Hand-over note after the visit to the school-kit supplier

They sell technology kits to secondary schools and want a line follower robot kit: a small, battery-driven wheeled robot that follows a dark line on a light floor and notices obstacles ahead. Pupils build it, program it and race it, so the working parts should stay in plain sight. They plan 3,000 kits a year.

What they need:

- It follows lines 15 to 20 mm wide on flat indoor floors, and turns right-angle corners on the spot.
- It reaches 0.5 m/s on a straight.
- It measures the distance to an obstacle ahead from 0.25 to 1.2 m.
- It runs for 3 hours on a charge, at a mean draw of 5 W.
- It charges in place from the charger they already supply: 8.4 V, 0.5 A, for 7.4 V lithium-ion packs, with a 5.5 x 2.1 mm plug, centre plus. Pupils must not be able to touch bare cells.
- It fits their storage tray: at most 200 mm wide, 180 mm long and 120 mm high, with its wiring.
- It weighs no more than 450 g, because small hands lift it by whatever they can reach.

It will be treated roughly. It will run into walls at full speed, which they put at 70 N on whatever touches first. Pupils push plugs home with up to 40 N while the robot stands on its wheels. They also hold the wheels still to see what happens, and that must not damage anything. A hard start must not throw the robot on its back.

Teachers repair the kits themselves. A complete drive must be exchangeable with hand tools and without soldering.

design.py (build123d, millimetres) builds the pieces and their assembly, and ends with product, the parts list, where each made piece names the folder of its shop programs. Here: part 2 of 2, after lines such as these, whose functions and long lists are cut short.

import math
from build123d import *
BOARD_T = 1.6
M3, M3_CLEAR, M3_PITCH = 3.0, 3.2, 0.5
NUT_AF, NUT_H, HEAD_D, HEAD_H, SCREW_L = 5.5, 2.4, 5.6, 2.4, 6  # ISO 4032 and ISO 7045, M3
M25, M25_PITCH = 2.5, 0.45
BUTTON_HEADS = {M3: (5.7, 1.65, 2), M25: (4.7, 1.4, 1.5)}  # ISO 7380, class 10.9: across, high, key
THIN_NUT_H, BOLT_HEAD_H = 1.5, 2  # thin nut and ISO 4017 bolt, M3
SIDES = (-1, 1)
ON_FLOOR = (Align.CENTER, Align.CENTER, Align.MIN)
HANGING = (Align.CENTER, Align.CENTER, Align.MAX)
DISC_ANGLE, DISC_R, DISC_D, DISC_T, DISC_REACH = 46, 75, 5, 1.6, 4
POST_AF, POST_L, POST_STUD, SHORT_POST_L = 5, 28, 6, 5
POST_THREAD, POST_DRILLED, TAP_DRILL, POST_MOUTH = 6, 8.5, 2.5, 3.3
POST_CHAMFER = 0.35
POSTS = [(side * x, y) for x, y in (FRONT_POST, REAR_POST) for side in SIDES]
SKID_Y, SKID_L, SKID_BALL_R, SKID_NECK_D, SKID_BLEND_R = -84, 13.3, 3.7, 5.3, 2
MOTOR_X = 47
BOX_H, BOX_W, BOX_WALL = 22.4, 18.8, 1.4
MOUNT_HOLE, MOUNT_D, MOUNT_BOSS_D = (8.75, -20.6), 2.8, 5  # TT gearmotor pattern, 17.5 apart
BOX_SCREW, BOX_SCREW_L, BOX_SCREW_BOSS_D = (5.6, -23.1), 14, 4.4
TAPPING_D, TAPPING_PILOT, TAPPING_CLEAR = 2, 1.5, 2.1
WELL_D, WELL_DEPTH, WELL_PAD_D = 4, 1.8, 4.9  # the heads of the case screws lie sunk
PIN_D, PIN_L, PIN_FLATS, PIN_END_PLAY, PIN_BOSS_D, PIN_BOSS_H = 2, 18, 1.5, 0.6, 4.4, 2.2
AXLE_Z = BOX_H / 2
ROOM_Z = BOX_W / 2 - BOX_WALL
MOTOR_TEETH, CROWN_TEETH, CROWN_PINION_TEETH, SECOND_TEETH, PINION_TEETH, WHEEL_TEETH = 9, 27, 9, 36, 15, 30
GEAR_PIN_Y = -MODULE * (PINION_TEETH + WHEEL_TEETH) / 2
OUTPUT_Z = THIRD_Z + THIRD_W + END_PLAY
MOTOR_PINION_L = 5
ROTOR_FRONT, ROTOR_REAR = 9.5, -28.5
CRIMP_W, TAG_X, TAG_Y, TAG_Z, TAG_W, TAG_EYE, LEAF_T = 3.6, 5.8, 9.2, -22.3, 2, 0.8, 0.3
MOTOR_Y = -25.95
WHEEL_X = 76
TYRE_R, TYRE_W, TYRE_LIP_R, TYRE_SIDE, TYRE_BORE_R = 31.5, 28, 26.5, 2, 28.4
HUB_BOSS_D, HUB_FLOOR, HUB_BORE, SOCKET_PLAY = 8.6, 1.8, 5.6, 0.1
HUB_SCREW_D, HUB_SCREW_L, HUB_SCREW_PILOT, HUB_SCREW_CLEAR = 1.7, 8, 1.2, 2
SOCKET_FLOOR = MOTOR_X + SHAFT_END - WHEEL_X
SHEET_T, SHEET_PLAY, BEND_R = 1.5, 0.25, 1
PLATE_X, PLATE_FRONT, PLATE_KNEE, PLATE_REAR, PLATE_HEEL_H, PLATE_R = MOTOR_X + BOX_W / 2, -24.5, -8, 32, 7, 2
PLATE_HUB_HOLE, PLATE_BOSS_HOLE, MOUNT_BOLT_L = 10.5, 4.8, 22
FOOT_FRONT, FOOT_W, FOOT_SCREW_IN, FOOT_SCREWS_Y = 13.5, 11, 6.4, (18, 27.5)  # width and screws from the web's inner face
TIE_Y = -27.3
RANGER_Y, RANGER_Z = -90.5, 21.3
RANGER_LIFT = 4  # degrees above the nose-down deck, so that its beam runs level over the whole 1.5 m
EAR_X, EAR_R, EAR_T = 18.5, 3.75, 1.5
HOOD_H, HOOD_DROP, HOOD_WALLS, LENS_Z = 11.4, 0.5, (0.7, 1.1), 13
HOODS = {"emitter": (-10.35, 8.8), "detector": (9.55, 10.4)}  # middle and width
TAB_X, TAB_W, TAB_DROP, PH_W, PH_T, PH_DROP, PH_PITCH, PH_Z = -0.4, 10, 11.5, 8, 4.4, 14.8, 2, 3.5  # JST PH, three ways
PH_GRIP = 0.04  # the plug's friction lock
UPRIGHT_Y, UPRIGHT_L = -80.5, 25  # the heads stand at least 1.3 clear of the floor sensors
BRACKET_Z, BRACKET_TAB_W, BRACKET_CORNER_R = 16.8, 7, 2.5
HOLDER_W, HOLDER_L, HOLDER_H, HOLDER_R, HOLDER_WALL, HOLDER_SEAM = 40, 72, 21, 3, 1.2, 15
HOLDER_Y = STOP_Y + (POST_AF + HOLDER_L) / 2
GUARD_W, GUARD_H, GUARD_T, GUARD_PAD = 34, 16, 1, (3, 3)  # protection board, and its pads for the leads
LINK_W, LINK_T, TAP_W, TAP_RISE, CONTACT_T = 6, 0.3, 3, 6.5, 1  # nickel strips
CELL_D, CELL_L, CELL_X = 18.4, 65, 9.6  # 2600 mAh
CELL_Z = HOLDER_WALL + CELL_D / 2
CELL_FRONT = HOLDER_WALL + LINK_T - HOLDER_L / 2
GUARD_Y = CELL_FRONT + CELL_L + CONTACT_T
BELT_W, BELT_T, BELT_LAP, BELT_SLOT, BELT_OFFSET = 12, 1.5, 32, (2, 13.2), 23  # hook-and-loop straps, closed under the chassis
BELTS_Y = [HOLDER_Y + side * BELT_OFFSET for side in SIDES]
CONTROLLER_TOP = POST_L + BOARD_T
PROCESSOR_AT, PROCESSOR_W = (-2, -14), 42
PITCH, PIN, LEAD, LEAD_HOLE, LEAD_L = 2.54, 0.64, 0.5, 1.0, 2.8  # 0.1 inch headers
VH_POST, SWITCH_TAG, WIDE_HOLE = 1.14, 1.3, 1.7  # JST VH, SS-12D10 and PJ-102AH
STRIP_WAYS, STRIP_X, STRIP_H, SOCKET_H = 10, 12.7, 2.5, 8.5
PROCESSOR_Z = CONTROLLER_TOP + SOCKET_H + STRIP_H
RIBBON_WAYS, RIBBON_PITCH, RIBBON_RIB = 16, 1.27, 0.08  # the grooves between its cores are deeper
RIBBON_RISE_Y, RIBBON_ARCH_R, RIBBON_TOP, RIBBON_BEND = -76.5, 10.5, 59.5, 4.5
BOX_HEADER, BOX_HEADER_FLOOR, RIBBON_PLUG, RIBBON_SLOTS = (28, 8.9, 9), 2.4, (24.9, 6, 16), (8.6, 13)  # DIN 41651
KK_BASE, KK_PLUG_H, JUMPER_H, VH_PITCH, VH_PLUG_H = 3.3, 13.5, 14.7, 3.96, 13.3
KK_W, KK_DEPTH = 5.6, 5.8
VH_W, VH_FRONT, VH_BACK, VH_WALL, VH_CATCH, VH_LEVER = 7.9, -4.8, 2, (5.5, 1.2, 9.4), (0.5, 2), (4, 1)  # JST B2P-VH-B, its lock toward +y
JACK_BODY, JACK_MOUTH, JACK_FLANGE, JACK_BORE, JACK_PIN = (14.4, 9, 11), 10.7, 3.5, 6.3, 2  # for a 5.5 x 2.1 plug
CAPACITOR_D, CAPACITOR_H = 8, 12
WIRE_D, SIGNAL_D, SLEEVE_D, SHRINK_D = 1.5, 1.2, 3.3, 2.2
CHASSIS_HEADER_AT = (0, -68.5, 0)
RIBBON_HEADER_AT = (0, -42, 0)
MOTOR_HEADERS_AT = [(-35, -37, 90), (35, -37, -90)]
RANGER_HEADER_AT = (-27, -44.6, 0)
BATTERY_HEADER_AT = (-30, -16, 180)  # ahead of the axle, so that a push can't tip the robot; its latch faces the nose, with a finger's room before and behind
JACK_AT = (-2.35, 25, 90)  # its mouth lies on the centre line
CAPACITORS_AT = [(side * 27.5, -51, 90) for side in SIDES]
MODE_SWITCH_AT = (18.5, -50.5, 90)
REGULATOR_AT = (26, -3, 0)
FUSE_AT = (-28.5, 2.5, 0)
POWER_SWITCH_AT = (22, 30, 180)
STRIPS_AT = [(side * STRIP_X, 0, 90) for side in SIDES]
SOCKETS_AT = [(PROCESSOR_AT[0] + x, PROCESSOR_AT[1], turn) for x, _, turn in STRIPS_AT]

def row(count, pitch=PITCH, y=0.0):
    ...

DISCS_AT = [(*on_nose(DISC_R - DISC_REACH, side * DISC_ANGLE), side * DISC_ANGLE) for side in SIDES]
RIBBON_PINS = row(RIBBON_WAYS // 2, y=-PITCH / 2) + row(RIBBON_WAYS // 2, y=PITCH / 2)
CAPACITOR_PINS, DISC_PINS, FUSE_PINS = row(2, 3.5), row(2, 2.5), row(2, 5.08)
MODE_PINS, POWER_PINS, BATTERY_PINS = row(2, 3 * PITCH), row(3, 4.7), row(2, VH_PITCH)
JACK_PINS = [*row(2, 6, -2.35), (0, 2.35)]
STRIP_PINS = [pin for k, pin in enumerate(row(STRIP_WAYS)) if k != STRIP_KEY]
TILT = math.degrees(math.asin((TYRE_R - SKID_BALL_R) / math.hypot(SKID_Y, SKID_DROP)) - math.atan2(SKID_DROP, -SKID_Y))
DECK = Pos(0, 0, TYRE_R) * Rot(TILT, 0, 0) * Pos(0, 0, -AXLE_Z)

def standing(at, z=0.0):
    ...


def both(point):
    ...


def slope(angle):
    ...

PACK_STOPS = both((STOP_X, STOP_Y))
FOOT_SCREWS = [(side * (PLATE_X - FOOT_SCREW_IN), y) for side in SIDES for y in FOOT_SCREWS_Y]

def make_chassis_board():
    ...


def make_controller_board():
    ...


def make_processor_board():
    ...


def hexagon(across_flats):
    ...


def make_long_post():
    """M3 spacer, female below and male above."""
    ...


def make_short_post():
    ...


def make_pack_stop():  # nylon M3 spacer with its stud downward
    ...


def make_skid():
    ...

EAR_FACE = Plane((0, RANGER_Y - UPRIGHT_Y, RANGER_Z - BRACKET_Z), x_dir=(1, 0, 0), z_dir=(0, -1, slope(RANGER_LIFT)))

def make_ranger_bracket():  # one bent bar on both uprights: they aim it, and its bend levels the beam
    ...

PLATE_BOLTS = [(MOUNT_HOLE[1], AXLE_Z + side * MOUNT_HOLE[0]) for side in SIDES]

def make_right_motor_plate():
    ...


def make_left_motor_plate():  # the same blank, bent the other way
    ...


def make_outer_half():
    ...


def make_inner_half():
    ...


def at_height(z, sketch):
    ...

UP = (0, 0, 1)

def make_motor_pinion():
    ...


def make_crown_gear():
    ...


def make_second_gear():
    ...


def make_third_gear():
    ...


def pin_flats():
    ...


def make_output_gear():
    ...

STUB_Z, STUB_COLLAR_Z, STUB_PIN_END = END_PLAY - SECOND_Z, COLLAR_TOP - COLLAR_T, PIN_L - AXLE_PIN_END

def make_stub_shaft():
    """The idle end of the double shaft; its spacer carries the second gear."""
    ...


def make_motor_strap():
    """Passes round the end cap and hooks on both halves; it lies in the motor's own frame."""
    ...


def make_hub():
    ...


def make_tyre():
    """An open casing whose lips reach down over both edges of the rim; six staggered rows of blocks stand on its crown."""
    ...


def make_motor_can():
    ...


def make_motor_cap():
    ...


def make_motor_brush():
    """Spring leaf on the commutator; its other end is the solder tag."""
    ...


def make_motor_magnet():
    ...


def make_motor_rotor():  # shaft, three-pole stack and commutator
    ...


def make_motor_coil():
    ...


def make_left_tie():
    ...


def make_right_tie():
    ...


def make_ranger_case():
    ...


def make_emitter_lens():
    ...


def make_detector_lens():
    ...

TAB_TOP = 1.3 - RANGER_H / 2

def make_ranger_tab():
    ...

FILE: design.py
def make_ranger_socket():
    with BuildPart() as socket:
        with Locations((TAB_X, TAB_TOP, PH_Z)):
            Box(PH_W, TAB_DROP + TAB_TOP, PH_T, align=(Align.CENTER, Align.MAX, Align.CENTER))
        with Locations((TAB_X, -TAB_DROP, PH_Z)):
            Box(PH_W - 1.2, 5, PH_T - 1.2, align=(Align.CENTER, Align.MIN, Align.CENTER), mode=Mode.SUBTRACT)
            with Locations((0, 0, PH_T / 2)):  # keyway
                Box(2, 4, 1.4, align=(Align.CENTER, Align.MIN, Align.CENTER), mode=Mode.SUBTRACT)
            with Locations(*[(x, 3, PH_T / 2) for x, _ in row(2, 5.4)]):  # windows of the friction lock
                Box(1, 1.6, 1.4, mode=Mode.SUBTRACT)
    return socket.part


def make_ranger_plug():
    with BuildPart() as plug:
        with Locations((TAB_X, -PH_DROP, PH_Z)):
            Box(PH_W, 2, PH_T, align=(Align.CENTER, Align.MIN, Align.CENTER))
            fillet(plug.edges().filter_by(Axis.Z), 0.55)
            Box(PH_W - 1.2 + PH_GRIP, PH_DROP - TAB_DROP + 5, PH_T - 1.2, align=(Align.CENTER, Align.MIN, Align.CENTER))
            with Locations(*[(x, 0, PH_T / 2) for x, _ in row(3, PH_PITCH)]):  # notches over the contacts' lances
                Box(1.3, 1, 1.2, mode=Mode.SUBTRACT)
            with Locations((0, 1, PH_T / 2)):  # key
                Box(1.6, PH_DROP - TAB_DROP + 2.8, 0.8, align=(Align.CENTER, Align.MIN, Align.MAX))
    return plug.part


def pack_section(out=0.0):
    with BuildSketch() as section:
        with Locations((0, HOLDER_H / 2)):
            RectangleRounded(HOLDER_W + 2 * out, HOLDER_H + 2 * out, HOLDER_R + out)
    return section.sketch


def pack_case(keep):
    """The tub or the lid, which the pack's maker welds shut; only the two insulated leads come out."""
    with BuildPart() as case:
        extrude(Plane.XZ * pack_section(), HOLDER_L / 2, both=True)
        fillet(case.edges().group_by(Axis.Y)[0] + case.edges().group_by(Axis.Y)[-1], HOLDER_WALL / 2)
        extrude(Plane.XZ * pack_section(-HOLDER_WALL), HOLDER_L / 2 - HOLDER_WALL, both=True, mode=Mode.SUBTRACT)
        with Locations(*[(x, HOLDER_L / 2, CELL_Z + z) for x, z in both(GUARD_PAD)]):
            Cylinder(WIRE_D / 2 + 0.05, 3 * HOLDER_WALL, rotation=(90, 0, 0), mode=Mode.SUBTRACT)
        split(bisect_by=Plane.XY.offset(HOLDER_SEAM), keep=keep)
    return case.part


def make_cell_holder():
    return pack_case(Keep.BOTTOM)


def make_holder_lid():
    return pack_case(Keep.TOP)


def make_end_contact():  # welded to a cell and folded on to the protection board
    with BuildPart() as contact:
        Box(LINK_W, LINK_W, CONTACT_T, align=ON_FLOOR)
    return contact.part


def make_series_link():  # its tap runs back between the cells and gives the protection board their mid point
    with BuildPart() as link:
        with BuildSketch():
            SlotCenterToCenter(2 * CELL_X, LINK_W)
            Rectangle(TAP_W, TAP_RISE + LINK_T, align=(Align.CENTER, Align.MIN))
        extrude(amount=LINK_T)
        with Locations((0, TAP_RISE, LINK_T)):
            Box(TAP_W, LINK_T, CELL_L + CONTACT_T, align=(Align.CENTER, Align.MIN, Align.MIN))
    return link.part


def make_protection_board():
    with BuildPart() as board:
        with BuildSketch():
            RectangleRounded(GUARD_W, GUARD_H, 1)
        extrude(amount=GUARD_T)
        with Locations(*[(x, -3, GUARD_T) for x, _ in row(2, 7)]):  # switching transistors
            Box(5, 4, 1.5, align=ON_FLOOR)
    return board.part


def make_pack_strap():  # round pack and chassis, its ends lapped underneath
    def loop(out):
        with BuildSketch() as shape:
            add(pack_section(out))
            with Locations((0, -BOARD_T - out)):
                Rectangle(HOLDER_W + 2 * out, HOLDER_H / 2 + out, align=(Align.CENTER, Align.MIN))
            if out:
                fillet(shape.vertices().group_by(Axis.Y)[0], out)
        return Plane.XZ * shape.sketch

    with BuildPart() as strap:
        extrude(loop(BELT_T), BELT_W / 2, both=True)
        with Locations((0, 0, -BOARD_T - BELT_T)):
            Box(BELT_LAP, BELT_W, BELT_T, align=HANGING)
        extrude(loop(0), BELT_W, both=True, mode=Mode.SUBTRACT)
    return strap.part


def make_cell():
    with BuildPart() as cell:
        Cylinder(CELL_D / 2, CELL_L - 1.2, align=ON_FLOOR)
        chamfer(cell.edges().filter_by(GeomType.CIRCLE), 0.45)
        Cylinder(3.3, CELL_L, align=ON_FLOOR)
    return cell.part


# ---------------------------------------------------------------- bought: connectors and parts on the boards


def pins(places, top, d=PIN, below=LEAD_L):
    with BuildPart() as set_of_pins:
        with Locations(*[(x, y, -below) for x, y in places]):
            Cylinder(d / 2, below + top, align=ON_FLOOR)
    return set_of_pins.part


def make_ribbon_header():
    length, width, height = BOX_HEADER
    with BuildPart() as header:
        Box(length, width, height, align=ON_FLOOR)
        with Locations((0, 0, BOX_HEADER_FLOOR)):
            Box(RIBBON_PLUG[0] + 0.4, RIBBON_PLUG[1] + 0.4, height, align=ON_FLOOR, mode=Mode.SUBTRACT)
            with Locations((0, -width / 2, 0)):  # keyway
                Box(4.2, width, height, align=ON_FLOOR, mode=Mode.SUBTRACT)
        add(pins(RIBBON_PINS, height - 0.6))
    return header.part


def ribbon_section():
    half = RIBBON_PITCH / 2
    with BuildSketch() as section:
        with BuildLine():
            for side in SIDES:
                for x, _ in row(RIBBON_WAYS, RIBBON_PITCH):
                    ThreePointArc((x - half, side * (half - RIBBON_RIB)), (x, side * half), (x + half, side * (half - RIBBON_RIB)))
                Line(*[(side * RIBBON_WAYS * half, y * (half - RIBBON_RIB)) for y in SIDES])
        make_face()
    return section.sketch


def make_ribbon_plug():
    length, width, height = RIBBON_PLUG
    with BuildPart() as plug:
        Box(length, width, height, align=ON_FLOOR)
        chamfer(plug.edges().filter_by(Axis.Y), 0.6)
        with Locations((0, -width / 2, 0)):  # key
            Box(3.8, 2, 6.5, align=ON_FLOOR)
        for z in RIBBON_SLOTS:  # at the contacts, and under the strain relief
            extrude(Plane.XZ * Pos(0, z) * ribbon_section(), width, both=True, mode=Mode.SUBTRACT)
        add(pins(RIBBON_PINS, 6.4), mode=Mode.SUBTRACT)
    return plug.part


RIBBON_SPRING, RIBBON_FALL_Y = RIBBON_TOP - RIBBON_ARCH_R, RIBBON_RISE_Y + 2 * RIBBON_ARCH_R


def through_plug(at, z):
    """From the cut end through the contacts, folded over, and back under the strain relief: y, z and the heading there."""
    front, back = (at[1] + side * RIBBON_PLUG[1] / 2 for side in SIDES)
    contacts, relief = (z + BOX_HEADER_FLOOR + slot for slot in RIBBON_SLOTS)
    return [((front, contacts), (1, 0)), ((back, contacts), (1, 0)), ((back, relief), (-1, 0))]


def ribbon_course():
    lower, upper = through_plug(CHASSIS_HEADER_AT, 0), through_plug(RIBBON_HEADER_AT, CONTROLLER_TOP)
    low, high = lower[-1][0][1], upper[-1][0][1]
    arch = [((RIBBON_RISE_Y + RIBBON_BEND, low), (-1, 0)), ((RIBBON_RISE_Y, low + RIBBON_BEND), (0, 1)), ((RIBBON_RISE_Y, RIBBON_SPRING), (0, 1)),
            ((RIBBON_FALL_Y, RIBBON_SPRING), (0, -1)), ((RIBBON_FALL_Y + RIBBON_SPRING - high, high), (1, 0))]
    return lower + arch + [(point, (-heading[0], 0)) for point, heading in reversed(upper)]


def make_ribbon():
    stations = ribbon_course()
    with BuildPart() as ribbon:
        with BuildLine(Plane.YZ) as course:
            for (start, heading), (end, next_heading) in zip(stations, stations[1:]):
                if heading == next_heading:
                    Line(start, end)
                else:
                    TangentArc(start, end, tangent=heading)
        with BuildSketch(Plane((0, *stations[0][0]), x_dir=(1, 0, 0), z_dir=(0, 1, 0))):
            add(ribbon_section())
        sweep(path=course.wire())
    return ribbon.part


def make_motor_header():
    """Molex KK: a base, two pins and the wall that keys and grips the plug."""
    with BuildPart() as header:
        Box(KK_W, KK_DEPTH, KK_BASE, align=ON_FLOOR)
        with Locations((0, 0.5 - KK_DEPTH / 2, 0)):
            Box(KK_W - 1.6, 1, 11.5, align=ON_FLOOR)
        add(pins(row(2), 10.7))
    return header.part


def make_motor_plug():
    with BuildPart() as plug:
        with Locations((0, 0.5, 0)):
            Box(KK_W, KK_DEPTH - 1, KK_PLUG_H, align=ON_FLOOR)
        with Locations(*both((KK_W / 2 - 0.3, 0.5 - KK_DEPTH / 2))):  # polarising ribs
            Box(0.6, 1, KK_PLUG_H, align=ON_FLOOR)
        add(pins(row(2), 8), mode=Mode.SUBTRACT)
    return plug.part


def make_battery_header():
    """JST VH: pin 1, the plus, is at -x; the wall keys the plug and carries the catch."""
    (width, thickness, height), (catch, ramp) = VH_WALL, VH_CATCH
    out = VH_BACK + thickness
    with BuildPart() as header:
        with Locations((0, VH_FRONT, 0)):
            Box(VH_W, VH_BACK - VH_FRONT, KK_BASE, align=(Align.CENTER, Align.MIN, Align.MIN))
        with BuildSketch(Plane.YZ):
            Polygon((VH_BACK, 0), (out, 0), (out, height - ramp), (out + catch, height - ramp), (out, height), (VH_BACK, height), align=None)
        extrude(amount=width / 2, both=True)
        add(pins(BATTERY_PINS, 10.7, VH_POST))
    return header.part


def make_battery_plug():
    """JST VHR-2N: its lever rocks on a bridge above the header's wall; a press on the pad lifts the hook off the catch."""
    (width, thickness), (catch, ramp), play = VH_LEVER, VH_CATCH, 0.1
    back, lever = VH_BACK - play, VH_BACK + VH_WALL[1] + catch + play
    bridge, hook = VH_WALL[2] - KK_BASE + 1, VH_WALL[2] - KK_BASE - ramp - play
    with BuildPart() as plug:
        with Locations((0, VH_FRONT, 0)):
            Box(VH_W, back - VH_FRONT, VH_PLUG_H, align=(Align.CENTER, Align.MIN, Align.MIN))
        with BuildSketch(Plane.YZ):
            Polygon((back, bridge), (lever, bridge), (lever, hook), (lever - catch, hook), (lever, hook - ramp), (lever + thickness, hook - ramp),
                    (lever + thickness, bridge + thickness), (lever + 2 * thickness, VH_PLUG_H), (lever + thickness, VH_PLUG_H),
                    (lever, bridge + thickness), (back, bridge + thickness), align=None)
        extrude(amount=width / 2, both=True)
        add(pins(BATTERY_PINS, 8, VH_POST), mode=Mode.SUBTRACT)
    return plug.part


def make_charge_socket():  # its mouth is toward +x
    length, width, height = JACK_BODY
    axis_y, axis_z = JACK_PINS[0][1], height - width / 2
    mouth = Plane.YZ.offset(JACK_MOUTH)
    with BuildPart() as socket:
        with BuildSketch(mouth):
            with Locations((axis_y, axis_z)):
                Circle(width / 2)
                Rectangle(width, axis_z, align=(Align.CENTER, Align.MAX))
        extrude(amount=-length)
        with Locations((JACK_MOUTH, axis_y, 0)):
            Box(JACK_FLANGE, width, height, align=(Align.MAX, Align.CENTER, Align.MIN))
        with BuildSketch(mouth):
            with Locations((axis_y, axis_z)):
                Circle(JACK_BORE / 2)
                Circle(JACK_PIN / 2, mode=Mode.SUBTRACT)
        extrude(amount=-9.5, mode=Mode.SUBTRACT)
        add(pins(JACK_PINS, axis_z / 2, SWITCH_TAG))
    return socket.part


def pin_strip(ways, places):
    with BuildPart() as strip:
        Box(ways * PITCH, STRIP_H, STRIP_H, align=ON_FLOOR)
        add(pins(places, STRIP_H + 6))
    return strip.part


def make_ranger_header():
    return pin_strip(3, row(3))


def make_pin_strip():
    return pin_strip(STRIP_WAYS, STRIP_PINS)


def make_signal_plug():
    with BuildPart() as plug:
        Box(3 * PITCH + 0.3, PITCH, JUMPER_H, align=ON_FLOOR)
        add(pins(row(3), 6.4), mode=Mode.SUBTRACT)
        with Locations(*[(x, -PITCH / 2, 7.5) for x, _ in row(3)]):  # latch windows
            Box(1.4, 1, 2.4, mode=Mode.SUBTRACT)
    return plug.part


def make_socket_strip():
    with BuildPart() as strip:
        Box(STRIP_WAYS * PITCH + 0.4, STRIP_H, SOCKET_H, align=ON_FLOOR)
        add(pins(row(STRIP_WAYS), 0))
        with Locations((0, 0, SOCKET_H)):
            add(pins(STRIP_PINS, 0, below=6.4), mode=Mode.SUBTRACT)
    return strip.part


def make_bulk_capacitor():
    with BuildPart() as capacitor:
        Cylinder(CAPACITOR_D / 2, CAPACITOR_H, align=ON_FLOOR)
        fillet(capacitor.edges().filter_by(GeomType.CIRCLE), 0.6)
        with Locations((0, 0, 2.2)):  # crimp
            Torus(CAPACITOR_D / 2 + 0.5, 0.9, mode=Mode.SUBTRACT)
        with Locations((0, 0, CAPACITOR_H)):
            Cylinder(CAPACITOR_D / 2 - 1.2, 0.4, mode=Mode.SUBTRACT)
        add(pins(CAPACITOR_PINS, 0, LEAD))
    return capacitor.part


def make_disc_capacitor():
    """Bent over to lie on the board."""
    with BuildPart() as disc:
        with Locations((0, -DISC_REACH, 0)):
            Cylinder(DISC_D / 2, DISC_T, align=ON_FLOOR)
        fillet(disc.edges().filter_by(GeomType.CIRCLE), DISC_T / 2 - 0.05)
        add(pins(DISC_PINS, (DISC_T + LEAD) / 2 + 0.05, LEAD))
        with Locations(*[(x, 0, DISC_T / 2) for x, _ in DISC_PINS]):
            Cylinder(LEAD / 2 - 0.02, DISC_REACH, rotation=(90, 0, 0), align=ON_FLOOR)
    return disc.part


def make_fuse():
    with BuildPart() as fuse:
        with Locations((0, 0, 15.5)):
            Cylinder(7, 2.6, rotation=(90, 0, 0))
        fillet(fuse.edges().filter_by(GeomType.CIRCLE), 1.1)
        add(pins(FUSE_PINS, 11, 0.8))
    return fuse.part


REGULATOR_W, REGULATOR_T, REGULATOR_LEGS, REGULATOR_H, REGULATOR_TAB_H = 10, 3.2, 7.5, 9.2, 15.8  # TO-220


def make_regulator():
    with BuildPart() as body:
        with Locations((0, 0, REGULATOR_LEGS)):
            Box(REGULATOR_W, REGULATOR_T, REGULATOR_H, align=ON_FLOOR)
        add(pins(row(3), REGULATOR_LEGS, 0.7))
    return body.part


def make_regulator_tab():
    with BuildPart() as tab:
        with BuildSketch(Plane.XZ.offset(-REGULATOR_T / 2)) as face:
            with Locations((0, REGULATOR_LEGS)):
                Rectangle(REGULATOR_W, REGULATOR_TAB_H, align=(Align.CENTER, Align.MIN))
            chamfer(face.vertices().group_by(Axis.Y)[-1], 1)
            with Locations((0, REGULATOR_LEGS + REGULATOR_TAB_H - 2.8)):
                Circle(1.9, mode=Mode.SUBTRACT)
        extrude(amount=-1.3)
    return tab.part


MODE_H = 6.8


def make_mode_switch():
    with BuildPart() as switch:
        Box(9.8, 4.2, MODE_H, align=ON_FLOOR)
        with Locations((0, 0, MODE_H)):
            Box(4, 1.6, 1, align=HANGING, mode=Mode.SUBTRACT)
        add(pins(MODE_PINS, 0, LEAD))
    return switch.part


def make_mode_slider():
    with BuildPart() as slider:
        Box(1.8, 1.6, 2.3, align=ON_FLOOR)
    return slider.part


def make_power_switch():
    with BuildPart() as switch:
        Box(12.7, 6.6, 6.4, align=ON_FLOOR)
        with Locations((-1.2, 0, 6.4)):
            Box(3.9, 3.9, 5, align=ON_FLOOR)
        add(pins(POWER_PINS, 0, SWITCH_TAG))
    return switch.part


# ---------------------------------------------------------------- bought: fasteners


def pan_screw(d, length, head_d, head_h, point):
    with BuildPart() as screw:
        Cylinder(head_d / 2, head_h, align=ON_FLOOR)
        fillet(screw.edges().group_by(Axis.Z)[-1], 0.55 * head_h)
        Cylinder(d / 2, length - point, align=HANGING)
        with Locations((0, 0, point - length)):
            Cone(max(d / 2 - point, 0.2), d / 2, point, align=HANGING)
        with BuildSketch(Plane.XY.offset(head_h)):  # cross recess
            Rectangle(0.55 * head_d, 0.13 * head_d)
            Rectangle(0.13 * head_d, 0.55 * head_d)
        extrude(amount=-0.6 * head_h, mode=Mode.SUBTRACT)
    return screw.part


def make_m3_screw(length):
    return pan_screw(M3, length, HEAD_D, HEAD_H, 0.35)


def make_button_screw(d, length):
    (head_d, head_h, key), rim, point = BUTTON_HEADS[d], 0.25, 0.35
    r = head_d / 2
    with BuildPart() as screw:
        with BuildSketch(Plane.XZ):
            with BuildLine():
                Polyline((key * 0.6, head_h), (0, head_h), (0, -length), (d / 2 - point, -length), (d / 2, point - length), (d / 2, 0), (r, 0), (r, rim))
                RadiusArc((key * 0.6, head_h), (r, rim), d)
            make_face()
        revolve(axis=Axis.Z)
        extrude(at_height(head_h, hexagon(key)), -head_h * 2 / 3, mode=Mode.SUBTRACT)
    return screw.part


def make_tapping_screw(d, length):
    return pan_screw(d, length, 1.9 * d, 0.8 * d, 0.8 * d)


def hexagon_head(height):
    with BuildPart() as head:
        Cylinder(NUT_AF * 0.585, height, align=ON_FLOOR)
        chamfer(head.edges().filter_by(GeomType.CIRCLE), 0.45)
        extrude(hexagon(NUT_AF), height, mode=Mode.INTERSECT)
    return head.part


def make_nut(height):
    with BuildPart() as nut:
        add(hexagon_head(height))
        Hole(M3 / 2)
    return nut.part


def make_skid_screw():
    with BuildPart() as screw:
        Cylinder(M3 / 2, SCREW_L, align=HANGING)
        chamfer(screw.edges().group_by(Axis.Z)[0], POST_CHAMFER)
        add(hexagon_head(BOLT_HEAD_H))
    return screw.part


def make_gear_pin():
    with BuildPart() as pin:
        Cylinder(PIN_D / 2, PIN_L, align=ON_FLOOR)
        chamfer(pin.edges().filter_by(GeomType.CIRCLE), 0.2)
    return pin.part


def make_axle_pin():
    """Two flats at each end key it to the output gear and the stub; the second gear runs on the round middle."""
    with BuildPart() as pin:
        extrude(pin_flats(), PIN_L, dir=UP)
        with Locations((0, 0, STUB_PIN_END - STUB_Z)):
            Cylinder(PIN_D / 2, STUB_Z + OUTPUT_Z, align=ON_FLOOR)
    return pin.part


# ---------------------------------------------------------------- places


def spot(*point):
    return list((DECK * Pos(*point)).position)


def way(*direction):
    return list((Rot(TILT, 0, 0) * Pos(*direction)).position.normalized())


def cable(d, finish, points, first=None, last=None):
    """A lead through points on the deck, leaving along first and arriving along last."""
    path = [Vector(*p) for p in points]
    steps = [(b - a).normalized() for a, b in zip(path, path[1:])]
    headings = [first or steps[0], *(a + b for a, b in zip(steps, steps[1:])), last or steps[-1]]
    return {"d": d, "finish": finish, "through": [["frame", spot(*p), way(*h)] for p, h in zip(path, headings)]}


def plug_top(at, pin, height):
    return tuple((standing(at, CONTROLLER_TOP + height) * Pos(*pin)).position)


def heat_shrink(stations):
    return {"d": SHRINK_D, "finish": "black rubber", "through": stations}


if __name__ == "__main__":
    gearboxes = [DECK * Pos(side * MOTOR_X, 0, AXLE_Z) * Rot(0, side * 90, 0) for side in SIDES]
    motors = [place * Pos(0, MOTOR_Y, 0) * Rot(-90, 0, 0) for place in gearboxes]
    wheels = [place * Pos(0, 0, WHEEL_X - MOTOR_X) for place in gearboxes]
    gear_pins = [place * Pos(0, GEAR_PIN_Y, 0) for place in gearboxes]
    over, upright = Rot(0, 180, 0), Rot(90, 0, 0)
    ranger_on_deck = Pos(0, RANGER_Y, RANGER_Z) * Rot(-RANGER_LIFT, 0, 0) * upright
    ranger = DECK * ranger_on_deck
    holder = DECK * Pos(0, HOLDER_Y, 0)
    processor = DECK * Pos(*PROCESSOR_AT, PROCESSOR_Z)
    rearward = Rot(0, 0, 180) * upright

    def on_controller(at, lift=0.0):
        return DECK * standing(at, CONTROLLER_TOP + lift)

    long_post, short_post, pack_stop = make_long_post(), make_short_post(), make_pack_stop()
    nut, thin_nut = make_nut(NUT_H), make_nut(THIN_NUT_H)
    inner_half, outer_half, strap = make_inner_half(), make_outer_half(), make_motor_strap()
    pinion, crown, second, third = make_motor_pinion(), make_crown_gear(), make_second_gear(), make_third_gear()
    output, stub, hub, tyre = make_output_gear(), make_stub_shaft(), make_hub(), make_tyre()
    can, cap, brush, magnet, rotor, coil = make_motor_can(), make_motor_cap(), make_motor_brush(), make_motor_magnet(), make_motor_rotor(), make_motor_coil()
    gear_pin, axle_pin, cell = make_gear_pin(), make_axle_pin(), make_cell()
    short_screw, upright_screw, mount_bolt = make_m3_screw(SCREW_L), make_button_screw(M3, UPRIGHT_L), make_button_screw(M25, MOUNT_BOLT_L)
    box_screw, hub_screw = make_tapping_screw(TAPPING_D, BOX_SCREW_L), make_tapping_screw(HUB_SCREW_D, HUB_SCREW_L)
    end_contact, pack_strap = make_end_contact(), make_pack_strap()
    ribbon_header, ribbon_plug, motor_header, motor_plug = make_ribbon_header(), make_ribbon_plug(), make_motor_header(), make_motor_plug()
    capacitor, disc, socket_strip, strip = make_bulk_capacitor(), make_disc_capacitor(), make_socket_strip(), make_pin_strip()
    ribbon_places = [DECK * standing(CHASSIS_HEADER_AT), on_controller(RIBBON_HEADER_AT)]

    assembly = Compound(children=[
        DECK * Pos(0, 0, -BOARD_T) * make_chassis_board(),  # Chassis board-1
        DECK * Pos(0, 0, POST_L) * make_controller_board(),  # Controller board-1
        processor * make_processor_board(),  # Processor board-1
        DECK * Pos(0, SKID_Y, -BOARD_T) * over * make_skid(),  # Skid-1
        DECK * Pos(0, SKID_Y, 0) * Rot(0, 0, 30) * make_skid_screw(),  # Skid screw-1
        *[DECK * standing((x, y, 30)) * long_post for x, y in POSTS],  # Long post
        *[on_controller((x, y, 30)) * short_post for x, y in POSTS],  # Short post
        *[DECK * Pos(x, y, -BOARD_T) * over * short_screw for x, y in POSTS],  # Post screw
        *[DECK * Pos(x, y, 0) * pack_stop for x, y in PACK_STOPS],  # Pack stop
        *[DECK * Pos(x, y, -BOARD_T) * over * nut for x, y in PACK_STOPS],  # Stop nut
        *[place * over * inner_half for place in gearboxes],  # Inner half
        *[place * outer_half for place in gearboxes],  # Outer half
        *[place * Pos(x, y, BOX_W / 2 - WELL_DEPTH) * box_screw for place in gearboxes for x, y in both(BOX_SCREW)],  # Gearbox screw
        *[place * Pos(0, 0, -ROOM_Z) * gear_pin for place in gear_pins],  # Gear pin
        *[place * Pos(0, 0, -STUB_PIN_END) * axle_pin for place in gearboxes],  # Axle pin
        *[place * crown for place in gear_pins],  # Crown gear
        *[place * second for place in gearboxes],  # Second gear
        *[place * third for place in gear_pins],  # Third gear
        *[place * output for place in gearboxes],  # Output gear
        *[place * over * stub for place in gearboxes],  # Stub shaft
        *[place * Pos(0, 0, ROTOR_FRONT - MOTOR_PINION_L) * pinion for place in motors],  # Motor pinion
        *[place * can for place in motors],  # Motor can
        *[place * cap for place in motors],  # Motor cap
        *[place * Pos(0, 0, TAG_Z) * Rot(0, turn, 0) * brush for place in motors for turn in (0, 180)],  # Motor brush
        *[place * Rot(0, 0, turn) * magnet for place in motors for turn in (0, 180)],  # Motor magnet
        *[place * rotor for place in motors],  # Motor rotor
        *[place * Rot(0, 0, turn) * coil for place in motors for turn in (0, 120, 240)],  # Motor coil
        *[place * strap for place in motors],  # Motor strap
        DECK * Pos(-PLATE_X, 0, 0) * make_left_motor_plate(),  # Left motor plate-1
        DECK * Pos(PLATE_X, 0, 0) * make_right_motor_plate(),  # Right motor plate-1
        *[place * Pos(x, y, -BOX_W / 2) * over * mount_bolt for place in gearboxes for x, y in both(MOUNT_HOLE)],  # Mount bolt
        *[DECK * Pos(x, y, -BOARD_T) * over * short_screw for x, y in FOOT_SCREWS],  # Foot screw
        DECK * Pos(-MOTOR_X, TIE_Y, AXLE_Z) * rearward * make_left_tie(),  # Left tie-1
        DECK * Pos(MOTOR_X, TIE_Y, AXLE_Z) * rearward * make_right_tie(),  # Right tie-1
        *[place * hub for place in wheels],  # Hub
        *[place * tyre for place in wheels],  # Tyre
        *[place * Pos(0, 0, SOCKET_FLOOR + HUB_FLOOR) * hub_screw for place in wheels],  # Hub screw
        *[DECK * Pos(side * EAR_X, UPRIGHT_Y, -BOARD_T) * over * upright_screw for side in SIDES],  # Upright screw
        *[DECK * Pos(side * EAR_X, UPRIGHT_Y, 0) * nut for side in SIDES],  # Upright nut
        *[DECK * Pos(side * EAR_X, UPRIGHT_Y, BRACKET_Z + z) * thin_nut for z in (-THIN_NUT_H, SHEET_T) for side in SIDES],  # Bracket nut
        DECK * Pos(0, UPRIGHT_Y, BRACKET_Z) * make_ranger_bracket(),  # Ranger bracket-1
        *[ranger * Pos(side * EAR_X, 0, EAR_T) * short_screw for side in SIDES],  # Ear screw
        ranger * make_ranger_case(),  # Ranger case-1
        ranger * Pos(HOODS["emitter"][0], -HOOD_DROP, LENS_Z) * make_emitter_lens(),  # Emitter lens-1
        ranger * Pos(HOODS["detector"][0], -HOOD_DROP, LENS_Z) * make_detector_lens(),  # Detector lens-1
        ranger * make_ranger_tab(),  # Ranger tab-1
        ranger * make_ranger_socket(),  # Ranger socket-1
        ranger * make_ranger_plug(),  # Ranger plug-1
        holder * make_cell_holder(),  # Cell holder-1
        holder * make_holder_lid(),  # Holder lid-1
        *[holder * Pos(side * CELL_X, CELL_FRONT + CELL_L, CELL_Z) * rearward * end_contact for side in SIDES],  # End contact
        holder * Pos(0, CELL_FRONT - LINK_T, CELL_Z) * rearward * make_series_link(),  # Series link-1
        holder * Pos(0, GUARD_Y, CELL_Z) * rearward * make_protection_board(),  # Protection board-1
        *[holder * Pos(side * CELL_X, CELL_FRONT + CELL_L * (side < 0), CELL_Z) * Rot(-90 * side, 0, 0) * cell for side in SIDES],  # Cell
        *[DECK * Pos(0, y, 0) * pack_strap for y in BELTS_Y],  # Pack strap
        *[DECK * standing(at) * disc for at in DISCS_AT],  # Disc capacitor
        *[place * ribbon_header for place in ribbon_places],  # Ribbon header
        *[place * Pos(0, 0, BOX_HEADER_FLOOR) * ribbon_plug for place in ribbon_places],  # Ribbon plug
        DECK * make_ribbon(),  # Ribbon-1
        *[on_controller(at) * motor_header for at in MOTOR_HEADERS_AT],  # Motor header
        *[on_controller(at, KK_BASE) * motor_plug for at in MOTOR_HEADERS_AT],  # Motor plug
        on_controller(BATTERY_HEADER_AT) * make_battery_header(),  # Battery header-1
        on_controller(BATTERY_HEADER_AT, KK_BASE) * make_battery_plug(),  # Battery plug-1
        on_controller(JACK_AT) * make_charge_socket(),  # Charge socket-1
        on_controller(RANGER_HEADER_AT) * make_ranger_header(),  # Ranger header-1
        on_controller(RANGER_HEADER_AT, STRIP_H) * make_signal_plug(),  # Signal plug-1
        *[on_controller(at) * socket_strip for at in SOCKETS_AT],  # Socket strip

        *[processor * standing(at) * Rot(180, 0, 0) * strip for at in STRIPS_AT],  # Pin strip
        *[on_controller(at) * capacitor for at in CAPACITORS_AT],  # Bulk capacitor
        on_controller(REGULATOR_AT) * make_regulator(),  # Regulator-1
        on_controller(REGULATOR_AT) * make_regulator_tab(),  # Regulator tab-1
        on_controller(MODE_SWITCH_AT) * make_mode_switch(),  # Mode switch-1
        on_controller(MODE_SWITCH_AT, MODE_H - 1) * Pos(-1.1, 0, 0) * make_mode_slider(),  # Mode slider-1
        on_controller(POWER_SWITCH_AT) * make_power_switch(),  # Power switch-1
        on_controller(FUSE_AT) * make_fuse(),  # Fuse-1
    ])

    MOTOR = "TT gearmotor 48:1, double shaft, with size 130 brushed DC motor 6 V 9600 rpm, 0.2 A free, 1.2 A stalled"
    WHEEL = f"hobby wheel {2 * TYRE_R:g} x {TYRE_W} with rubber tyre, for a TT shaft"
    RANGER = "Sharp GP2Y0A02 infrared distance sensor 5 V 33 mA"
    HOLDER = "sealed Li-ion battery pack 7.4 V 2600 mAh, 2 x 18650, with 2S protection board against overcharge, deep discharge, short circuit and heat"
    RIBBON = "ribbon cable, 16 cores at 1.27 mm, 1 A, with two IDC plugs and strain reliefs"
    TIE, REGULATOR, MODE = "cable tie 2.5 x 150", "low-dropout regulator LF50 5 V 0.5 A", "DIP switch, one way"
    RED, BLACK, WHITE, IVORY, GREY, YELLOW = "#d81616 plastic", "black plastic", "white plastic", "#ebe6d2 plastic", "#cfcfd2 plastic", "#f2d411 plastic"

    def made(folder, material, finish, **more):
        return {"folder": folder, "material": material, "finish": finish, **more}

    def bought(name, material, finish, grams, **more):
        return {"bought": name, "material": material, "finish": finish, "grams": grams, **more}

    def put(copies, direction, travel=20):
        return {"put": copies.split(", "), "from": way(*direction), "travel": travel}

    def copies(name, *numbers):
        return ", ".join(f"{name}-{n}" for n in numbers)

    def m3_thread(start, end, male=False):
        return {"male": male, "d": M3, "pitch": M3_PITCH, "from": list(start), "to": list(end)}

    def motor_plate(folder, side):
        web = [{"male": False, "d": M25, "pitch": M25_PITCH, "from": [0, y, z], "to": [side * SHEET_T, y, z]} for y, z in PLATE_BOLTS]
        foot = [m3_thread(*((-side * FOOT_SCREW_IN, y, z) for z in (0, SHEET_T))) for y in FOOT_SCREWS_Y]
        return made(folder, "steel DC01", "blackened steel", threads=web + foot)

    DOWN, AHEAD, BEHIND = (0, 0, -1), (0, -1, 0), (0, 1, 0)
    beam = (0, -1, slope(RANGER_LIFT))
    blind_m3 = m3_thread((0, 0, 0), (0, 0, POST_THREAD))
    bodies, joints, couples, drives, joins, drive_steps, wheel_steps = {"frame": []}, [], [], [], [], [], []
    for n, (side, hand) in enumerate(zip(SIDES, ("left", "right")), 1):
        out, coils = (side, 0, 0), [f"Motor coil-{3 * n - k}" for k in range(3)]
        fixed = [f"Motor can-{n}", f"Motor cap-{n}", *(f"Motor {part}-{2 * n - k}" for part in ("brush", "magnet") for k in range(2))]
        train = [  # body, its copies, where it turns, turns for one of the body before, and the teeth that meet
            ("wheel", [f"{p}-{n}" for p in ("Output gear", "Stub shaft", "Axle pin", "Hub", "Tyre", "Hub screw")], 0, None, "Output gear"),
            ("third gear", [f"Third gear-{n}"], GEAR_PIN_Y, -WHEEL_TEETH / PINION_TEETH, "Third gear"),
            ("second gear", [f"Second gear-{n}"], 0, -WHEEL_TEETH / PINION_TEETH, "Second gear"),
            ("crown gear", [f"Crown gear-{n}"], GEAR_PIN_Y, -SECOND_TEETH / CROWN_PINION_TEETH, "Crown gear"),
            ("rotor", [f"Motor rotor-{n}", f"Motor pinion-{n}", *coils], MOTOR_Y, -side * CROWN_TEETH / MOTOR_TEETH, "Motor pinion")]
        for k, (name, members, y, ratio, gear) in enumerate(train):
            bodies[f"{hand} {name}"] = members
            joints.append({"name": f"{hand} {name}", "type": "hinge", "on": "frame", "moves": f"{hand} {name}",
                           "at": spot(side * MOTOR_X, y, AXLE_Z), "axis": way(*BEHIND) if name == "rotor" else [1, 0, 0]})
            if ratio:
                couples.append({"follows": f"{hand} {name}", "drive": f"{hand} {train[k - 1][0]}", "ratio": ratio, "between": [f"{gear}-{n}", f"{train[k - 1][4]}-{n}"]})
        # Peak: the bridge's limit of 0.74 A, less 0.2 A of friction, at 4.97 mN m/A through 48:1 and 66 %
        drives.append({"joint": f"{hand} wheel", "by": [f"Motor can-{n}", f"Motor rotor-{n}"], "rated": 0.02, "peak": 0.085, "speed": 1200, "brake": False})
        tie, plate = f"{hand.capitalize()} tie-1", f"{hand.capitalize()} motor plate-1"
        joins += [[f"{a}-{n}", f"{b}-{n}", how] for a, b, how in (
            ("Motor pinion", "Motor rotor", "press"),
            ("Motor strap", "Inner half", "snap"), ("Motor strap", "Outer half", "snap"),  # stretched over the hooks, and drawn as moulded
            ("Tyre", "Hub", "press"),  # stretched over the rim, and drawn as moulded
            ("Motor plug", "Motor header", "press"), ("Ribbon plug", "Ribbon header", "press"),  # held by sprung contacts, and pulled by hand
            ("Pin strip", "Socket strip", "press"))]  # held by sprung contacts
        # Cable ties are locked by their ratchets, and the straps by their hooks and loops
        joins += [[tie, held, "tie"] for held in ("Chassis board-1", f"Inner half-{n}", f"Outer half-{n}")]
        joins += [[f"Pack strap-{n}", f"{held}-1", "tie"] for held in ("Chassis board", "Cell holder", "Holder lid")]
        joins += [[f"Disc capacitor-{n}", "Chassis board-1", "solder"], [f"Pin strip-{n}", "Processor board-1", "solder"]]
        joins += [[f"Cell-{n}", strip, "weld"] for strip in (f"End contact-{n}", "Series link-1")] + [[f"End contact-{n}", "Protection board-1", "solder"]]
        gearmotor = [*fixed, *coils, f"Gearbox screw-{2 * n - 1}", f"Gearbox screw-{2 * n}", *(f"{part}-{n}" for part in (
            "Motor rotor", "Motor pinion", "Motor strap", "Inner half", "Outer half", "Gear pin", "Axle pin", "Stub shaft", "Crown gear", "Second gear", "Third gear", "Output gear"))]
        drive_steps += [
            {"group": f"{hand} gearmotor", "steps": [{"put": gearmotor}, put(plate, out), put(copies("Mount bolt", 2 * n - 1, 2 * n), (-side, 0, 0), 30)]},
            put(f"@{hand} gearmotor", UP, 40), put(copies("Foot screw", 2 * n - 1, 2 * n), DOWN), {"put": [tie], "in_place": "tied"}]
        wheel_steps += [put(f"Hub-{n}, Tyre-{n}", out), put(f"Hub screw-{n}", out, 35)]

    soldered = ["Ribbon header-2", "Motor header-1", "Motor header-2", "Battery header-1", "Ranger header-1", "Socket strip-1", "Socket strip-2",
                "Bulk capacitor-1", "Bulk capacitor-2", "Power switch-1", "Fuse-1", "Charge socket-1"]
    packages = [["Regulator-1", "Regulator tab-1"], ["Mode switch-1", "Mode slider-1"]]
    joins += [[part, "Controller board-1", "solder"] for part in soldered + [package[0] for package in packages]]
    joins += [["Ribbon header-1", "Chassis board-1", "solder"], ["Series link-1", "Protection board-1", "solder"], ["Battery plug-1", "Battery header-1", "snap"]]
    joins += [[plug, socket, "press"] for plug, socket in (  # held by sprung contacts
        ("Signal plug-1", "Ranger header-1"), ("Ranger plug-1", "Ranger socket-1"))]

    # Rails and leads:
    #   7.4 V (8.2 V full), 1.7 A at most: pack, protected cell by cell > red (pin 1) and black 0.5 mm2 leads > VH plug > 3 A resettable fuse > power switch
    #     > FDS9435A against a reversed pack > DRV8833 and LF50. The power switch is the stop: it cuts both drives and the logic.
    #   Charging, in place: the kit's 8.4 V 0.5 A Li-ion charger > charge socket > 0.75 A resettable fuse > SS14, which stops the cells at 4.1 V
    #     and keeps the socket dead > the power switch's off side > 3 A fuse > pack. The pack's board opens if either cell passes 4.25 V or falls to 2.8 V.
    #   5 V, 0.2 A: LF50 > processor board (strips), multiplexer, ranger (black wire to its Vcc pin, red to its middle, ground pin) and chassis (ribbon cores 1 and 2; 11 to 16 are ground).
    #   Left and right motor, 0.74 A at most: DRV8833 bridges B and A (1.5 A each), which chop at 0.2 V on their 0.27 ohm shunts > a 0.35 A resettable fuse each,
    #     which a stall trips > KK plugs > red and black 0.3 mm2 leads > brush tags. The shunts also go to ADC 0 and 1, so the program sees a stall.
    #     75 % duty gives the motors 6 V from a full pack. Both inputs of a bridge high brake the motor; there are no encoders.
    #   Floor sensors 1 to 8: ribbon cores 3 to 10 > 74HC4051 multiplexer > ADC 5 of the ATmega32A.
    #   Ranger output: white wire > 1k and 1 uF > ADC 6. Threshold trimmer > ADC 7.
    tag_x, tag_y = MOTOR_X - TAG_Y + 0.6, MOTOR_Y + TAG_Z
    top_tag, low_tag = AXLE_Z + TAG_X + LEAF_T, AXLE_Z - TAG_X - LEAF_T
    left_plug, right_plug = ([plug_top(at, pin, KK_BASE + KK_PLUG_H) for pin in row(2)] for at in MOTOR_HEADERS_AT)
    signal_plug = [plug_top(RANGER_HEADER_AT, pin, STRIP_H + JUMPER_H) for pin in row(3)]
    battery_plug = [plug_top(BATTERY_HEADER_AT, pin, KK_BASE + VH_PLUG_H) for pin in BATTERY_PINS]
    ranger_plug = [tuple((ranger_on_deck * Pos(TAB_X + x, -PH_DROP, PH_Z)).position) for x, _ in row(3, PH_PITCH)]
    minus_pad, plus_pad = [(x, HOLDER_Y + GUARD_Y + GUARD_T, CELL_Z + z) for x, z in both(GUARD_PAD)]
    minus_out, plus_out = [(x, HOLDER_Y + HOLDER_L / 2 + 3, z) for x, _, z in (minus_pad, plus_pad)]
    sleeve = [(10.8, -83, 3.4), (12.4, -78, 7.5), (15, -73.6, 17), (17.3, -74, 28), (18.3, -76.5, 37), (16.8, -78.5, 47), (11, -78, 55), (4, -75, 62),
              (-4, -70, 70), (-12, -65, 79), (-18, -61, 83), (-25, -56, 83.5)]

    def in_sleeve(dx, dy):
        return [(x + dx, y + dy, z) for x, y, z in sleeve]

    motor_leads = [
        cable(WIRE_D, RED, [(-tag_x, tag_y, top_tag), (-40, -53, 23), (-50, -65, 24), (-62, -68, 27), (-71, -66, 33), (-76, -62, 42), (-74, -56, 52),
                            (-63, -48, 59), (-48, -40, 58), (-38, -36, 53), left_plug[1]], UP, DOWN),
        cable(WIRE_D, BLACK, [(-tag_x, tag_y, low_tag), (-39, -53, 4.5), (-47, -59, 7.5), (-61, -58, 13), (-72, -54, 20), (-78, -50, 32), (-76, -47, 44),
                              (-66, -44, 52), (-53, -41, 55), (-41, -39, 54), left_plug[0]], AHEAD, DOWN),
        cable(WIRE_D, RED, [(tag_x, tag_y, low_tag), (39, -53, 5.5), (42.5, -58.5, 7.5), (48, -63, 13), (51, -66, 23), (52, -66, 38), (52, -62, 53), (48, -55, 69),
                            (42, -47, 77), (38, -40, 71), (36, -38, 57), right_plug[1]], AHEAD, DOWN),
        cable(WIRE_D, BLACK, [(tag_x, tag_y, top_tag), (40.5, -48.5, 21.5), (44.5, -49, 25), (51, -50, 32), (57, -49, 46), (62, -47, 65), (61, -44, 79), (52, -41, 86), (43, -38, 81),
                              (39, -36, 68), right_plug[0]], UP, DOWN),
    ]
    red_lead = cable(WIRE_D, RED, [plus_pad, plus_out, (1, 27, 13), (-6, 35, 16.5), (-13, 39.5, 26), (-18, 40.5, 39), (-22, 36, 52), (-25.5, 26, 61.5), (-27.5, 13, 66),
                                   (-28, 0, 66), (-28, -8.5, 62), (-28, -13.5, 55), battery_plug[0]], BEHIND, DOWN)
    cables = [
        *motor_leads,
        *(heat_shrink(lead["through"][:count]) for lead, count in zip(motor_leads, (2, 2, 3, 3))),
        cable(SIGNAL_D, WHITE, [ranger_plug[0], (0, -93.5, 3.2), (5, -91.5, 2.2), (9, -87.5, 2.2), *in_sleeve(0, -0.7), (-32, -52, 79), (-32, -47, 72), (-26, -45, 58), signal_plug[2]], DOWN, DOWN),
        cable(SIGNAL_D, RED, [ranger_plug[1], (2, -94, 3.2), (7, -92.5, 2.2), (10.5, -87.5, 2.2), *in_sleeve(0.6, 0.4), (-29, -53, 78), (-29.5, -50, 69), (-27, -46, 57), signal_plug[1]], DOWN, DOWN),
        cable(SIGNAL_D, BLACK, [ranger_plug[2], (3, -92, 3.6), (6, -88.5, 2.6), (8.5, -85.5, 2.6), *in_sleeve(-0.6, 0.4), (-30, -53, 79), (-31, -50, 70), (-30, -46, 57), signal_plug[0]], DOWN, DOWN),
        cable(SLEEVE_D, "black rubber", sleeve),
        cable(SLEEVE_D + 0.6, "black rubber", sleeve[-3:]),  # heat-shrink on the sleeve's end
        red_lead,
        heat_shrink(red_lead["through"][-3:]),
        cable(WIRE_D, BLACK, [minus_pad, minus_out, (-5, 27, 13), (-13, 35, 16), (-20, 39.5, 26), (-24.5, 40.5, 39), (-28, 36, 52), (-30.5, 26, 61.5), (-32, 13, 66),
                              (-32, 0, 66), (-32, -8.5, 62), (-32, -13.5, 55), battery_plug[1]], BEHIND, DOWN),
    ]

    product = {
        "name": "TrackMaster line follower robot kit",
        "yearly": 3000,
        "pieces": {
            "Chassis board": made("chassis_board", "FR4", "#12a05a plastic"),
            "Controller board": made("controller_board", "FR4", "#a8854a plastic"),
            "Processor board": made("processor_board", "FR4", "#a8854a plastic"),
            "Skid": made("skid", "brass C360", "brass", threads=[blind_m3]),
            "Ranger bracket": made("ranger_bracket", "steel DC01", "blackened steel", threads=[
                m3_thread(*(EAR_FACE.from_local_coords((side * EAR_X, 0, z)) for z in (0, -SHEET_T))) for side in SIDES]),
            "Left motor plate": motor_plate("left_motor_plate", -1),
            "Right motor plate": motor_plate("right_motor_plate", 1),
            "Long post": bought(f"hexagon spacer M3 x {POST_L}, male and female, nickel-plated brass", "brass C360", "nickel", 5,
                                threads=[blind_m3, m3_thread((0, 0, POST_L), (0, 0, POST_L + POST_STUD), True)]),
            "Short post": bought(f"hexagon spacer M3 x {SHORT_POST_L}, female, nickel-plated brass", "brass C360", "nickel", 0.6,
                                 threads=[m3_thread((0, 0, 0), (0, 0, SHORT_POST_L))]),
            "Pack stop": bought(f"hexagon spacer M3 x {SHORT_POST_L}, male, nylon", "PA6", BLACK, 0.15, threads=[m3_thread((0, 0, 0), (0, 0, -POST_STUD), True)]),
            "Inner half": bought(MOTOR, "ABS", YELLOW, 3.4),
            "Outer half": bought(MOTOR, "ABS", YELLOW, 3.4),
            "Motor pinion": bought(MOTOR, "acetal (POM)", WHITE, 0.1),
            "Crown gear": bought(MOTOR, "PA6", IVORY, 0.4),
            "Second gear": bought(MOTOR, "acetal (POM)", WHITE, 0.9),
            "Third gear": bought(MOTOR, "PA6", IVORY, 0.5),
            "Output gear": bought(MOTOR, "acetal (POM)", WHITE, 0.9),
            "Stub shaft": bought(MOTOR, "acetal (POM)", WHITE, 0.5),
            "Motor strap": bought(MOTOR, "TPU", "#dedac6 plastic", 0.6, flexible=True),
            "Motor can": bought(MOTOR, "steel", "zinc steel", 4.8),
            "Motor cap": bought(MOTOR, "PA6", WHITE, 0.9),
            "Motor brush": bought(MOTOR, "phosphor bronze", "copper", 0.1),
            "Motor magnet": bought(MOTOR, "ferrite", "dark grey plastic", 1.9),
            "Motor rotor": bought(MOTOR, "steel", "steel", 5),
            "Motor coil": bought(MOTOR, "copper", "copper", 0.8),
            "Gear pin": bought(MOTOR, "steel", "steel", 0.44),
            "Axle pin": bought(MOTOR, "steel", "steel", 0.39),
            "Gearbox screw": bought(MOTOR, "steel", "zinc steel", 0.6, threads=[
                {"male": True, "d": TAPPING_D, "pitch": -0.8, "from": [0, 0, 0], "to": [0, 0, -BOX_SCREW_L]}]),
            "Hub": bought(WHEEL, "ABS", "#55b020 plastic", 11),
            "Tyre": bought(WHEEL, "rubber NR", "black rubber", 18),
            "Hub screw": {"bought": f"TAPPING {HUB_SCREW_D}x{HUB_SCREW_L}"},
            "Post screw": {"bought": f"ISO7045 M3x{SCREW_L}"},
            "Foot screw": {"bought": f"ISO7045 M3x{SCREW_L}"},
            "Mount bolt": {"bought": f"ISO7380 M2.5x{MOUNT_BOLT_L}", "finish": "zinc steel"},
            "Ear screw": {"bought": f"ISO7045 M3x{SCREW_L}"},
            "Upright screw": {"bought": f"ISO7380 M3x{UPRIGHT_L}", "finish": "zinc steel"},
            "Skid screw": {"bought": f"ISO4017 M3x{SCREW_L}", "finish": "zinc steel"},
            "Upright nut": {"bought": "ISO4032 M3"},
            "Stop nut": {"bought": "ISO4032 M3"},
            "Bracket nut": {"bought": "ISO4035 M3"},
            "Left tie": {**bought(TIE, "PA6", "#ddd8bd plastic", 0.3), "flexible": True},
            "Right tie": {**bought(TIE, "PA6", "#ddd8bd plastic", 0.3), "flexible": True},
            "Ranger case": bought(RANGER, "ABS", "#66666b plastic", 3.8),  # loaded with carbon
            "Emitter lens": bought(RANGER, "acrylic", BLACK, 0.2),
            "Detector lens": bought(RANGER, "acrylic", BLACK, 0.2),
            "Ranger tab": bought(RANGER, "phenolic laminate", "#b08a3c plastic", 0.4),
            "Ranger socket": bought(RANGER, "PA6", WHITE, 0.2),
            "Ranger plug": bought("JST PHR-3 plug 2 A", "PA6", WHITE, 0.2),
            "Cell holder": bought(HOLDER, "ABS", BLACK, 7),
            "Holder lid": bought(HOLDER, "ABS", BLACK, 5),
            "End contact": bought(HOLDER, "nickel", "nickel", 0.2),
            "Series link": bought(HOLDER, "nickel", "nickel", 0.9),
            "Protection board": bought(HOLDER, "FR4", "#12a05a plastic", 1.2),
            "Cell": bought(HOLDER, "steel", "#26262c plastic", 45),
            "Pack strap": bought(f"hook-and-loop strap {BELT_W} x 170", "fabric", "black fabric", 1.2, flexible=True),
            "Disc capacitor": bought("ceramic disc capacitor 100 nF 50 V", "ceramic", "#d8581c plastic", 0.15),
            "Bulk capacitor": bought("electrolytic capacitor 220 uF 35 V", "aluminium", "#2492d6 plastic", 1),
            "Ribbon header": bought("box header 2 x 8, 2.54 mm, 1 A", "PBT-GF30", BLACK, 1.8),
            "Ribbon plug": bought(RIBBON, "PBT-GF30", BLACK, 2.2),
            "Ribbon": {**bought(RIBBON, "PVC", GREY, 3), "flexible": True},
            "Motor header": bought("Molex KK 254 header, 2 ways, 4 A", "PA6", IVORY, 0.3),
            "Motor plug": bought("Molex KK 254 plug, 2 ways, 4 A", "PA6", IVORY, 0.4),
            "Battery header": bought("JST VH header, 2 ways, 10 A", "PA6", BLACK, 0.6),
            "Battery plug": bought("JST VH plug, 2 ways, 10 A", "PA6", BLACK, 0.8),
            "Charge socket": bought("DC socket PJ-102AH 5.5 x 2.1, centre plus, 5 A", "PBT-GF30", BLACK, 1.3),
            "Ranger header": bought("pin header 1 x 3, 2.54 mm, 3 A", "PBT-GF30", BLACK, 0.2),
            "Signal plug": bought("crimp plug 1 x 3, 2.54 mm, 3 A", "PA6", "#38383c plastic", 0.4),
            "Socket strip": bought("socket header 1 x 10, 2.54 mm, 3 A, with a polarising plug in way 2", "PBT-GF30", BLACK, 0.9),
            "Pin strip": bought("pin header 1 x 10, 2.54 mm, 3 A, without pin 2", "PBT-GF30", BLACK, 0.6),
            "Regulator": bought(REGULATOR, "epoxy", "#303032 plastic", 0.7),
            "Regulator tab": bought(REGULATOR, "copper", "tin", 1.3),
            "Mode switch": bought(MODE, "PBT-GF30", "#ee6478 plastic", 0.4),
            "Mode slider": bought(MODE, "PBT-GF30", WHITE, 0.02),
            "Power switch": bought("slide switch SS-12D10 3 A", "PA6", BLACK, 1.5),
            "Fuse": bought("resettable fuse 3 A 30 V", "epoxy", "#8a8430 plastic", 0.9),
        },
        "bodies": bodies,
        "joins": joins,
        "joints": joints,
        "couples": couples,
        "drives": drives,
        "rolls": {"along": [0, -1, 0], "wheels": [["left wheel", "Tyre-1"], ["right wheel", "Tyre-2"]]},
        "cables": cables,
        "order": [  # M3 threads in metal take a weak thread locker and 0.3 N m; the gearboxes' bolts and the nylon stops go in dry, at 0.1 N m
            {"put": ["Chassis board-1"]},
            put("Ribbon header-1, Disc capacitor-1, Disc capacitor-2", UP),
            put("Skid screw-1", UP),
            put("Skid-1", DOWN),
            put(copies("Upright screw", 1, 2), DOWN, 30),
            put(copies("Upright nut", 1, 2), UP, 30),
            put(copies("Post screw", 1, 2, 3, 4), DOWN),
            put(copies("Long post", 1, 2, 3, 4), UP),
            put(copies("Pack stop", 1, 2), UP),
            put(copies("Stop nut", 1, 2), DOWN),
            *drive_steps,
            *wheel_steps,
            put("Cell holder-1, Holder lid-1, Cell-1, Cell-2, End contact-1, End contact-2, Series link-1, Protection board-1", UP, 40),  # it lifts out once the controller is off
            {"put": ["Pack strap-1", "Pack strap-2"], "in_place": "tied"},
            {"group": "controller", "steps": [{"put": ["Controller board-1"]}, put(", ".join(soldered), UP), *(put(", ".join(package), UP) for package in packages)]},
            put("@controller", UP),
            put(copies("Short post", 1, 2, 3, 4), UP),
            {"group": "processor", "steps": [{"put": ["Processor board-1"]}, put(copies("Pin strip", 1, 2), DOWN)]},
            put("@processor", UP),
            put(copies("Bracket nut", 1, 2), UP),  # down to one fork gauge that stands on the chassis
            put("Ranger bracket-1", UP),
            put(copies("Bracket nut", 3, 4), UP),
            put("Ribbon-1, Ribbon plug-1, Ribbon plug-2", UP),
            {"group": "ranger", "steps": [{"put": ["Ranger case-1", "Emitter lens-1", "Detector lens-1", "Ranger tab-1", "Ranger socket-1"]}, put("Ranger plug-1", DOWN)]},
            put("@ranger", beam, 30),
            put(copies("Ear screw", 1, 2), beam, 30),
            put("Motor plug-1, Motor plug-2, Signal plug-1, Battery plug-1", UP),
        ],
        "show": [
            {"light": True, "seconds": 0.5},
            {"move": {"roll": 200}, "seconds": 2},
            {"move": {"left wheel": 180, "right wheel": -180}, "seconds": 1},
            {"move": {"left wheel": 0, "right wheel": 0}, "seconds": 1},
            {"move": {"roll": 400}, "seconds": 2},
        ],
        "spec": {
            "size": [180, None, None],
            "grams": 360,
            "volts": 7.4,
            "watts": 5,
            "run_hours": 3,
            "loads": [{"on": "Ranger case-1", "newtons": 70, "way": [0, 1, 0]},  # it runs into a wall at full speed
                      {"on": "Controller board-1", "newtons": 40, "way": [0, 0, -1]}],  # a hand pushes the ribbon's plug home
        },
    }
